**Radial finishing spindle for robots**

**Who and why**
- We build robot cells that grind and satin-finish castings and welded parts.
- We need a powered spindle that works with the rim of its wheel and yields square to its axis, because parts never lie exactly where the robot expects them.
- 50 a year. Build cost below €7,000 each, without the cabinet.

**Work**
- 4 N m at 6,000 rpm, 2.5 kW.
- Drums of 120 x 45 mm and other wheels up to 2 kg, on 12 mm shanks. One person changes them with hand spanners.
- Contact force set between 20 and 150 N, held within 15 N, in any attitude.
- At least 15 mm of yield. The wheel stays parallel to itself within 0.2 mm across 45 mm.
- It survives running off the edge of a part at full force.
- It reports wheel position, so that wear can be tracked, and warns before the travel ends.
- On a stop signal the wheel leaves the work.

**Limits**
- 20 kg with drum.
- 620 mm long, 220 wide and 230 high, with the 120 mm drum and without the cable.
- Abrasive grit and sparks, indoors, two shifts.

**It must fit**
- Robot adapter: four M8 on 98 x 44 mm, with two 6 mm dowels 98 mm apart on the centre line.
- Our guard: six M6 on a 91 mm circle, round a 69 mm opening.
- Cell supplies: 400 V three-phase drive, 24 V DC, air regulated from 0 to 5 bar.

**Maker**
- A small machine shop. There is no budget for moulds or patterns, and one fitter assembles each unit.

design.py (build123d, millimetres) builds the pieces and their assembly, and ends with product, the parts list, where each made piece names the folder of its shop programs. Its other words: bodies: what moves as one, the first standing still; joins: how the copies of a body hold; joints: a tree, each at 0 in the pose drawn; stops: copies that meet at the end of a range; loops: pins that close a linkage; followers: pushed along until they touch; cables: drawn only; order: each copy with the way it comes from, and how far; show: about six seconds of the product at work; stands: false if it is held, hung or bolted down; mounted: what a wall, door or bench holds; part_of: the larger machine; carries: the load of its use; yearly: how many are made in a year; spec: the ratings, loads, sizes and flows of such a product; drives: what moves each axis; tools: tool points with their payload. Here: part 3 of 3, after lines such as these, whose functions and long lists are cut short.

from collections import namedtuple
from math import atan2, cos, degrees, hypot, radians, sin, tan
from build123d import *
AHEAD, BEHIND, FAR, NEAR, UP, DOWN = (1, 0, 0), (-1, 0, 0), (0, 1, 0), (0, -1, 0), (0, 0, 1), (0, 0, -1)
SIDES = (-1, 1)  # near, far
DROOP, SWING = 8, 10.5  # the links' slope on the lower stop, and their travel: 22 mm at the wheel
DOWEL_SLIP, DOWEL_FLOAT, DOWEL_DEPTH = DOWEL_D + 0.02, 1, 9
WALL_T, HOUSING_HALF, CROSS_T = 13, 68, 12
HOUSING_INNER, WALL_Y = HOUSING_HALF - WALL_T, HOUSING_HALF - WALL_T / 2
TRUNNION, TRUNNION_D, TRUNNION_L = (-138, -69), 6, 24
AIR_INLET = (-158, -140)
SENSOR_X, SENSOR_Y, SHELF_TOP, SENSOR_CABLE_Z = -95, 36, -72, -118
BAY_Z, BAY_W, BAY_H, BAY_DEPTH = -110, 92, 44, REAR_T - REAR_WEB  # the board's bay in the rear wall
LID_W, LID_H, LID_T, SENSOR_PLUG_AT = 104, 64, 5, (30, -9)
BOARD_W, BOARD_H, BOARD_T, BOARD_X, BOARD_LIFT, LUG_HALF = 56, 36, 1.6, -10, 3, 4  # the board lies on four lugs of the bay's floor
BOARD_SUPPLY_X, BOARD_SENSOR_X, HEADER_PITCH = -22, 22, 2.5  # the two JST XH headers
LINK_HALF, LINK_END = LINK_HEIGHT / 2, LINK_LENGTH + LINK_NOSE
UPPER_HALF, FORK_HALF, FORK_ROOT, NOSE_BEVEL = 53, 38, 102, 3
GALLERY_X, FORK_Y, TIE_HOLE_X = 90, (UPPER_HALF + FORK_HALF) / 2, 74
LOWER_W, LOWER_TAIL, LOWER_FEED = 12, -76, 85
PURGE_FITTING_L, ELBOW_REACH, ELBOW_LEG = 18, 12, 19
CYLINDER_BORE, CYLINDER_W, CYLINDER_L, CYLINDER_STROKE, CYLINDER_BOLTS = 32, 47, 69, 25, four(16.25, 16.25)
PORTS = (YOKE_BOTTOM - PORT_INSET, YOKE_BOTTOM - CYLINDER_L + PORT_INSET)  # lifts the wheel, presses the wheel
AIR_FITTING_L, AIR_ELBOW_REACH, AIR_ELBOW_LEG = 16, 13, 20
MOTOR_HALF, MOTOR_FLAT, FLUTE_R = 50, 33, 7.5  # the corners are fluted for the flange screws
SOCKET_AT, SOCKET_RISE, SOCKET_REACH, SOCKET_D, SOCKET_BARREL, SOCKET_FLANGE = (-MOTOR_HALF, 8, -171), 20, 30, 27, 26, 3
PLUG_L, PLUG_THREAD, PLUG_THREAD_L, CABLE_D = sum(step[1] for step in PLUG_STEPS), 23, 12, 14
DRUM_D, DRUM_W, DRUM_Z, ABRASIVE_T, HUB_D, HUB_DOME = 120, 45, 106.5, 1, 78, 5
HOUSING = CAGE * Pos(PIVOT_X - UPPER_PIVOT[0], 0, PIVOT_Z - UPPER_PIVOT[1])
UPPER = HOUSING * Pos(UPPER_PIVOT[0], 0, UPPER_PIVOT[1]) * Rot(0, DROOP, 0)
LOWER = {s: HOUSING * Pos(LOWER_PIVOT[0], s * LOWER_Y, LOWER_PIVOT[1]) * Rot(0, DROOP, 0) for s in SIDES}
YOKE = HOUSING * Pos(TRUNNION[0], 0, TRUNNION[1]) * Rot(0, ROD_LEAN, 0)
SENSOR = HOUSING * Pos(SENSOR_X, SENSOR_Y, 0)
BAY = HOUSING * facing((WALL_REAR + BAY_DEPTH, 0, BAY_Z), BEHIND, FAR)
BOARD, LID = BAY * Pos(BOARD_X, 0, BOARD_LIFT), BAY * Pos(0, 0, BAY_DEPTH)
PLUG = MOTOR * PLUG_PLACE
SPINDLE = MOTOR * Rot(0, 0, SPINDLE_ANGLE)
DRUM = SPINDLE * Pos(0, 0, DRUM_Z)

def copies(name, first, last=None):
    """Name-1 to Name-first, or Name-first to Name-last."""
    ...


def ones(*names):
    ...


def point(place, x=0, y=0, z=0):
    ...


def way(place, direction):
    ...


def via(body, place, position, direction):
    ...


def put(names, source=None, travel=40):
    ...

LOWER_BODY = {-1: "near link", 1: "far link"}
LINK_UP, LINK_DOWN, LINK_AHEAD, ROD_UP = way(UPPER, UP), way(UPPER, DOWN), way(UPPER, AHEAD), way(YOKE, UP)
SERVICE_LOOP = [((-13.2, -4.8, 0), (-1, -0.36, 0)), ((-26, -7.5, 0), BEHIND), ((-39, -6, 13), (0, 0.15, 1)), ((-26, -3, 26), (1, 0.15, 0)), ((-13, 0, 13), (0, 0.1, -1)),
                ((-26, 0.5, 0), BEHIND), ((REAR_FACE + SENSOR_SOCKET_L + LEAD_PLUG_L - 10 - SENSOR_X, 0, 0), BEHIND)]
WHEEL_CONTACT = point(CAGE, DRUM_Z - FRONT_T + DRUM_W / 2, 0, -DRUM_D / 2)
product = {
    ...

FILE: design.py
    "stops": [{"joint": "yield", "at": 0, "between": ["Stop pad-1", "Stop screw-1"]},
              *[{"joint": "yield", "at": SWING, "between": [f"Lower link-{k}", f"Stop sleeve-{k}"]} for k in (1, 2)]],
    # With its other side vented the cylinder pulls 345 N at 5 bar and 415 N at 6 bar, on an arm of 102 mm.
    # The spindle is driven directly: 4 N m at 6000 rpm are 2.5 kW, the motor's own rating on a flange plate, with its case at up to 100 C.
    # The cage is that plate, and the drive's thermal model and the PT1000 guard the winding.
    "drives": [{"joint": "yield", "by": ["Cylinder barrel-1", "Piston rod-1"], "rated": 35, "peak": 42, "speed": 60, "brake": False},
               {"joint": "spindle", "by": ["Motor case-1", "Motor shaft-1"], "rated": 4, "peak": 12, "speed": 36000, "brake": False}],
    "tools": [{"on": "Drum hub-1", "at": point(DRUM, z=DRUM_W / 2), "payload_kg": 2}],
    "carries": [{"on": ["Abrasive sleeve-1"], "newtons": 150, "way": UP}],
    # Supplies, all from the cell's cabinet:
    #   400 V three-phase from the servo drive, 5 A rated, 15 A peak: orange hybrid cable, M23 plug (20 A), the motor's own socket.
    #     The same cable takes the resolver (7 V, 50 mA) and the winding's PT1000 to the drive's inputs. Fuses, current limit and temperature trip are the drive's.
    #     Its earth core is bonded to stator and case inside the motor (class I); the cage is bolted to the bare flange, by threads that are masked for anodising.
    #     The housing holds 24 V only.
    #   24 V, 40 mA from a fused output of the cell's controller: M12 plug, header J1 of the sensor board.
    #   10 V, 2 mA from the board's regulator: header J2, M8 socket and plug, wear sensor. Its wiper returns by J2; position (0 to 10 V) and the overtravel signal leave by J1.
    #     The plunger works from 2 to 12.7 mm of its 15. The signal drops at 11.3, 3 mm of wheel travel before the stop; the far wall's slots set it.
    #   Air, 0 to 5 bar from two proportional valves: the near inlet lifts the wheel, the far inlet presses it. Purge air, 0.5 bar: the upright fitting.
    #   The cell's two-channel stop withdraws the wheel, brakes the spindle through the drive and then cuts its torque. The tool has no brake or fan.
    # The hybrid cable is cut short on its way to the robot, and the JST XH plugs on the board's wires are left off
    "cables": [
        {"d": CABLE_D, "finish": "#f26a12 plastic", "through": [via("carrier", PLUG, (0, 0, PLUG_L - 10), UP), via("carrier", PLUG, (0, 0, PLUG_L + 2), UP),
                                                               via("carrier", HOUSING, (-140, -MOTOR_HALF - SOCKET_REACH, -63), (-1, 0, 0.1)),
                                                               via("frame", HOUSING, (-280, -MOTOR_HALF - SOCKET_REACH, -51), (-1, 0, 0.1))]},
        {"d": 4, "finish": "grey plastic", "through": [via("frame", SENSOR * Pos(0, 0, SENSOR_CABLE_Z), *stop) for stop in SERVICE_LOOP]},
        *[{"d": 1, "finish": finish, "through": [via("frame", BAY, (SENSOR_Y, BAY_Z - SENSOR_CABLE_Z + 1.5 * k, 0), UP), via("frame", BAY, (20, 2 + 2 * k, 17), BEHIND),
                                                 via("frame", BOARD, (BOARD_SENSOR_X, k * HEADER_PITCH, BOARD_T), DOWN)]}
          for k, finish in ((-1, "brown plastic"), (0, "black plastic"), (1, "blue plastic"))],
        *[{"d": 1, "finish": finish, "through": [via("frame", LID, (SENSOR_PLUG_AT[0], SENSOR_PLUG_AT[1] + 1.5 * k, 0), DOWN),
                                                 via("frame", BAY, (20, SENSOR_PLUG_AT[1] + 1.5 * k, 11), BEHIND), via("frame", BAY, (-24, 2 * k, 17), BEHIND),
                                                 via("frame", BOARD, (BOARD_SUPPLY_X, k * HEADER_PITCH, BOARD_T), DOWN)]}
          for k, finish in ((-1.5, "brown plastic"), (-0.5, "white plastic"), (0.5, "blue plastic"), (1.5, "black plastic"))],
        *[{"d": 4, "finish": "black rubber", "through": [via("upper link", UPPER, (GALLERY_X, s * (UPPER_HALF + ELBOW_REACH), -ELBOW_LEG), DOWN),
                                                         via(LOWER_BODY[s], LOWER[s], (LOWER_FEED, 0, LINK_HALF + PURGE_FITTING_L), DOWN)]} for s in SIDES],
        *[{"d": 6, "finish": "black plastic", "through": [via("frame", HOUSING, (AIR_INLET[0] + AIR_ELBOW_LEG, s * (HOUSING_INNER - AIR_ELBOW_REACH), AIR_INLET[1]), AHEAD),
                                                         via("frame", HOUSING, (-90, s * (HOUSING_INNER - AIR_ELBOW_REACH), AIR_INLET[1]), AHEAD),
                                                         via("frame", HOUSING, (loop, s * 21, (AIR_INLET[1] + TRUNNION[1] + port) / 2), (0, -s * 42, TRUNNION[1] + port - AIR_INLET[1])),
                                                         via("cylinder", YOKE, (CYLINDER_W / 2 + AIR_FITTING_L, 0, port), BEHIND)]}
          for s, port, loop in zip(SIDES, PORTS, (-60, -69))],
    ],
    "order": [
        {"group": "cage top", "steps": [put("Cage top-1"), put("Tongue seat-1", NEAR), put("Tongue seat-2", FAR), put(copies("Top dowel", 2), AHEAD)]},
        {"group": "near side", "steps": [put("Near cage side-1"), put("Side seat-1", FAR), put("Cage dowel-1", AHEAD)]},
        {"group": "far side", "steps": [put("Far cage side-1"), put("Side seat-2", NEAR), put("Cage dowel-2", AHEAD)]},
        {"group": "carrier", "steps": [
            put("Front plate-1"), put(ones("Motor case", "Motor shaft"), BEHIND, 60), put(copies("Motor screw", 4), BEHIND, 230),
            put("@cage top", BEHIND), put(copies("Front screw", 2), AHEAD),
            *[{"put": [side], "path": [[-DOWEL_DEPTH, 0, 0], [0, s * 40, 0]]} for s, side in zip(SIDES, ("@near side", "@far side"))],
            put(copies("Front screw", 3, 6), AHEAD), put("Post screw-1", NEAR), put("Post screw-2", FAR),
            put("Slinger-1", AHEAD, 50), put("Key-1", way(SPINDLE, AHEAD), 10), put("Extension-1", AHEAD, 50), put("Draw screw-1", AHEAD, 70)]},
        {"group": "cylinder", "steps": [
            put(ones("Cylinder barrel", "Piston rod")), put("Cylinder yoke-1", ROD_UP), put(copies("Cylinder screw", 4), ROD_UP),
            put("Yoke bush-1", NEAR), put("Yoke bush-2", FAR), put(copies("Air fitting", 2), way(YOKE, AHEAD)), put("Rod nut-1", ROD_UP), put("Rod end-1", ROD_UP)]},
        {"group": "upper link", "steps": [
            put("Upper link-1"), put(["Axle bush-1", "Pivot bush-1", "Pivot bush-4"], NEAR, 20), put(["Axle bush-2", "Pivot bush-2", "Pivot bush-3"], FAR, 20),
            put(copies("Gallery plug", 2), LINK_AHEAD), put("Sensor target-1", LINK_DOWN), put(ones("Stop pad", "Rating plate", "Purge inlet"), LINK_UP),
            put(copies("Drive rivet", 4), LINK_UP), put(["Purge stud-1", "Purge elbow-1"], NEAR), put(["Purge stud-2", "Purge elbow-2"], FAR)]},
        *[{"group": LOWER_BODY[s], "steps": [
            put(f"Lower link-{k}"), put(copies("Pivot bush", 4 * k + 1, 4 * k + 2), NEAR), put(copies("Pivot bush", 4 * k + 3, 4 * k + 4), FAR),
            put(f"Gallery plug-{k + 2}", LINK_AHEAD), put(f"Purge fitting-{k}", LINK_UP)]} for k, s in enumerate(SIDES, 1)],
        {"group": "collet", "steps": [put("Collet nut-1"), put("Collet-1", BEHIND)]},
        {"group": "drum", "steps": [put(ones("Arbor", "Drum hub", "Drum rim")), put("Abrasive sleeve-1", AHEAD, 50)]},
        {"group": "near wall", "steps": [put("Near wall-1"), put("Wall seat-1", NEAR), put(copies("Wall dowel", 2) + ["Trunnion pin-1"], FAR), put("Air elbow-1", FAR)]},
        {"group": "roof", "steps": [put("Roof-1"), put("Stop screw-1", DOWN), put("Stop nut-1", UP)]},
        {"group": "lid", "steps": [put("Board lid-1"), put("Sensor plug-1", BEHIND)]},
        {"group": "rear wall", "steps": [  # built lying on its inner face
            put("Rear wall-1"), put("Sensor socket-1", AHEAD), put("Sensor board-1", BEHIND), put(copies("Board screw", 4), BEHIND),
            put("Lid seal-1", BEHIND), put("@lid", BEHIND), put(copies("Lid screw", 4), BEHIND), put("Lead plug-1", AHEAD)]},
        {"group": "sensor", "steps": [put("Sensor bracket-1"), put(copies("Bracket nut", 2), NEAR), put(ones("Wear sensor", "Sensor plunger"), DOWN, 80), put("Sensor nut-1", UP)]},
        put("Far wall-1"), put("Wall seat-2", FAR), put(copies("Wall dowel", 5, 6) + ["Trunnion pin-2"], NEAR), put("Air elbow-2", NEAR),
        put("@sensor", NEAR), put(copies("Bracket washer", 2), FAR), put(copies("Bracket screw", 2), FAR),
        put("Floor-1", NEAR), put(copies("Wall screw", 6, 7), FAR),
        put("@cylinder", NEAR, 130), put("@near wall", NEAR), put(copies("Wall screw", 2), NEAR),
        put("@upper link", UP, 90), put("Pivot axle-1", NEAR, 140), put("Axle washer-2", FAR), put("Axle screw-2", FAR),
        put("Side cover-1", NEAR), put(copies("Side cover screw", 2), NEAR), put("Axle washer-1", NEAR), put("Axle screw-1", NEAR),
        put("Rod pin-1", NEAR, 100), put("@roof", UP), put(copies("Wall dowel", 3, 4), NEAR), put(copies("Wall dowel", 7, 8), FAR),
        put(copies("Wall screw", 3, 5), NEAR), put(copies("Wall screw", 8, 10), FAR),
        put("@carrier", AHEAD, 150), put("Upper pivot screw-1", NEAR, 50), put("Upper pivot screw-2", FAR, 50),
        *[step for k, s in enumerate(SIDES, 1) for step in (
            put(f"Stop post-{k}", (0, s, 0)), put([f"Stop sleeve-{k}", f"Sleeve screw-{k}"], (0, s, 0)), put(f"@{LOWER_BODY[s]}", (0, s, 0)),
            put([f"Housing pivot screw-{k}", f"Lower pivot screw-{k}"], (0, s, 0), 50), put([f"Inlet bolt-{k}", f"Inlet banjo-{k}"], (0, s, 0)))],
        put(copies("Mounting dowel", 2), UP), put("Mounting plate-1", UP), put(copies("Mounting screw", 4), UP),
        put("@rear wall", BEHIND, 60), put(copies("Rear wall screw", 2), DOWN), put(copies("Rear wall screw", 3, 4), UP),
        put("Motor plug-1", way(PLUG, UP), PLUG_THREAD_L + 2), put("@collet", AHEAD), put("@drum", AHEAD, 50),  # the nut is tightened last
    ],
    "show": [{"move": {"spindle": 360}, "seconds": 1},
             *[{"move": {"spindle": 360 + 540 * k, "yield": lift}, "seconds": 1.1, "steady": True} for k, lift in enumerate((SWING, 3, 8, 4, 0), 1)]],
    "stands": False,
    "mounted": ["Mounting plate-1"],
    "part_of": "industrial robot",
    "spec": {"grams": 18100,
             "volts": 400, "watts": 2500,
             "loads": [{"on": "Abrasive sleeve-1", "newtons": 150, "way": UP, "at": WHEEL_CONTACT}, {"joint": "spindle", "newton_metres": 4}],
             "flows": [*[{"of": "air", "bar": 6, "bore": 2.5, "in": point(HOUSING, AIR_INLET[0], s * (HOUSING_HALF + 8), AIR_INLET[1] + 17),
                          "out": point(HOUSING, AIR_INLET[0] + AIR_ELBOW_LEG - 3, s * (HOUSING_INNER - AIR_ELBOW_REACH), AIR_INLET[1])} for s in SIDES],
                       *[{"of": "air", "bar": 0.5, "bore": 2, "in": point(UPPER, GALLERY_X, 0, LINK_HALF + PURGE_FITTING_L - 7),
                          "out": point(UPPER, GALLERY_X, s * (UPPER_HALF + ELBOW_REACH), 7 - ELBOW_LEG)} for s in SIDES]],
             "mates": [["Mounting plate-1", "M8"], ["Front plate-1", "M6"]]},
}
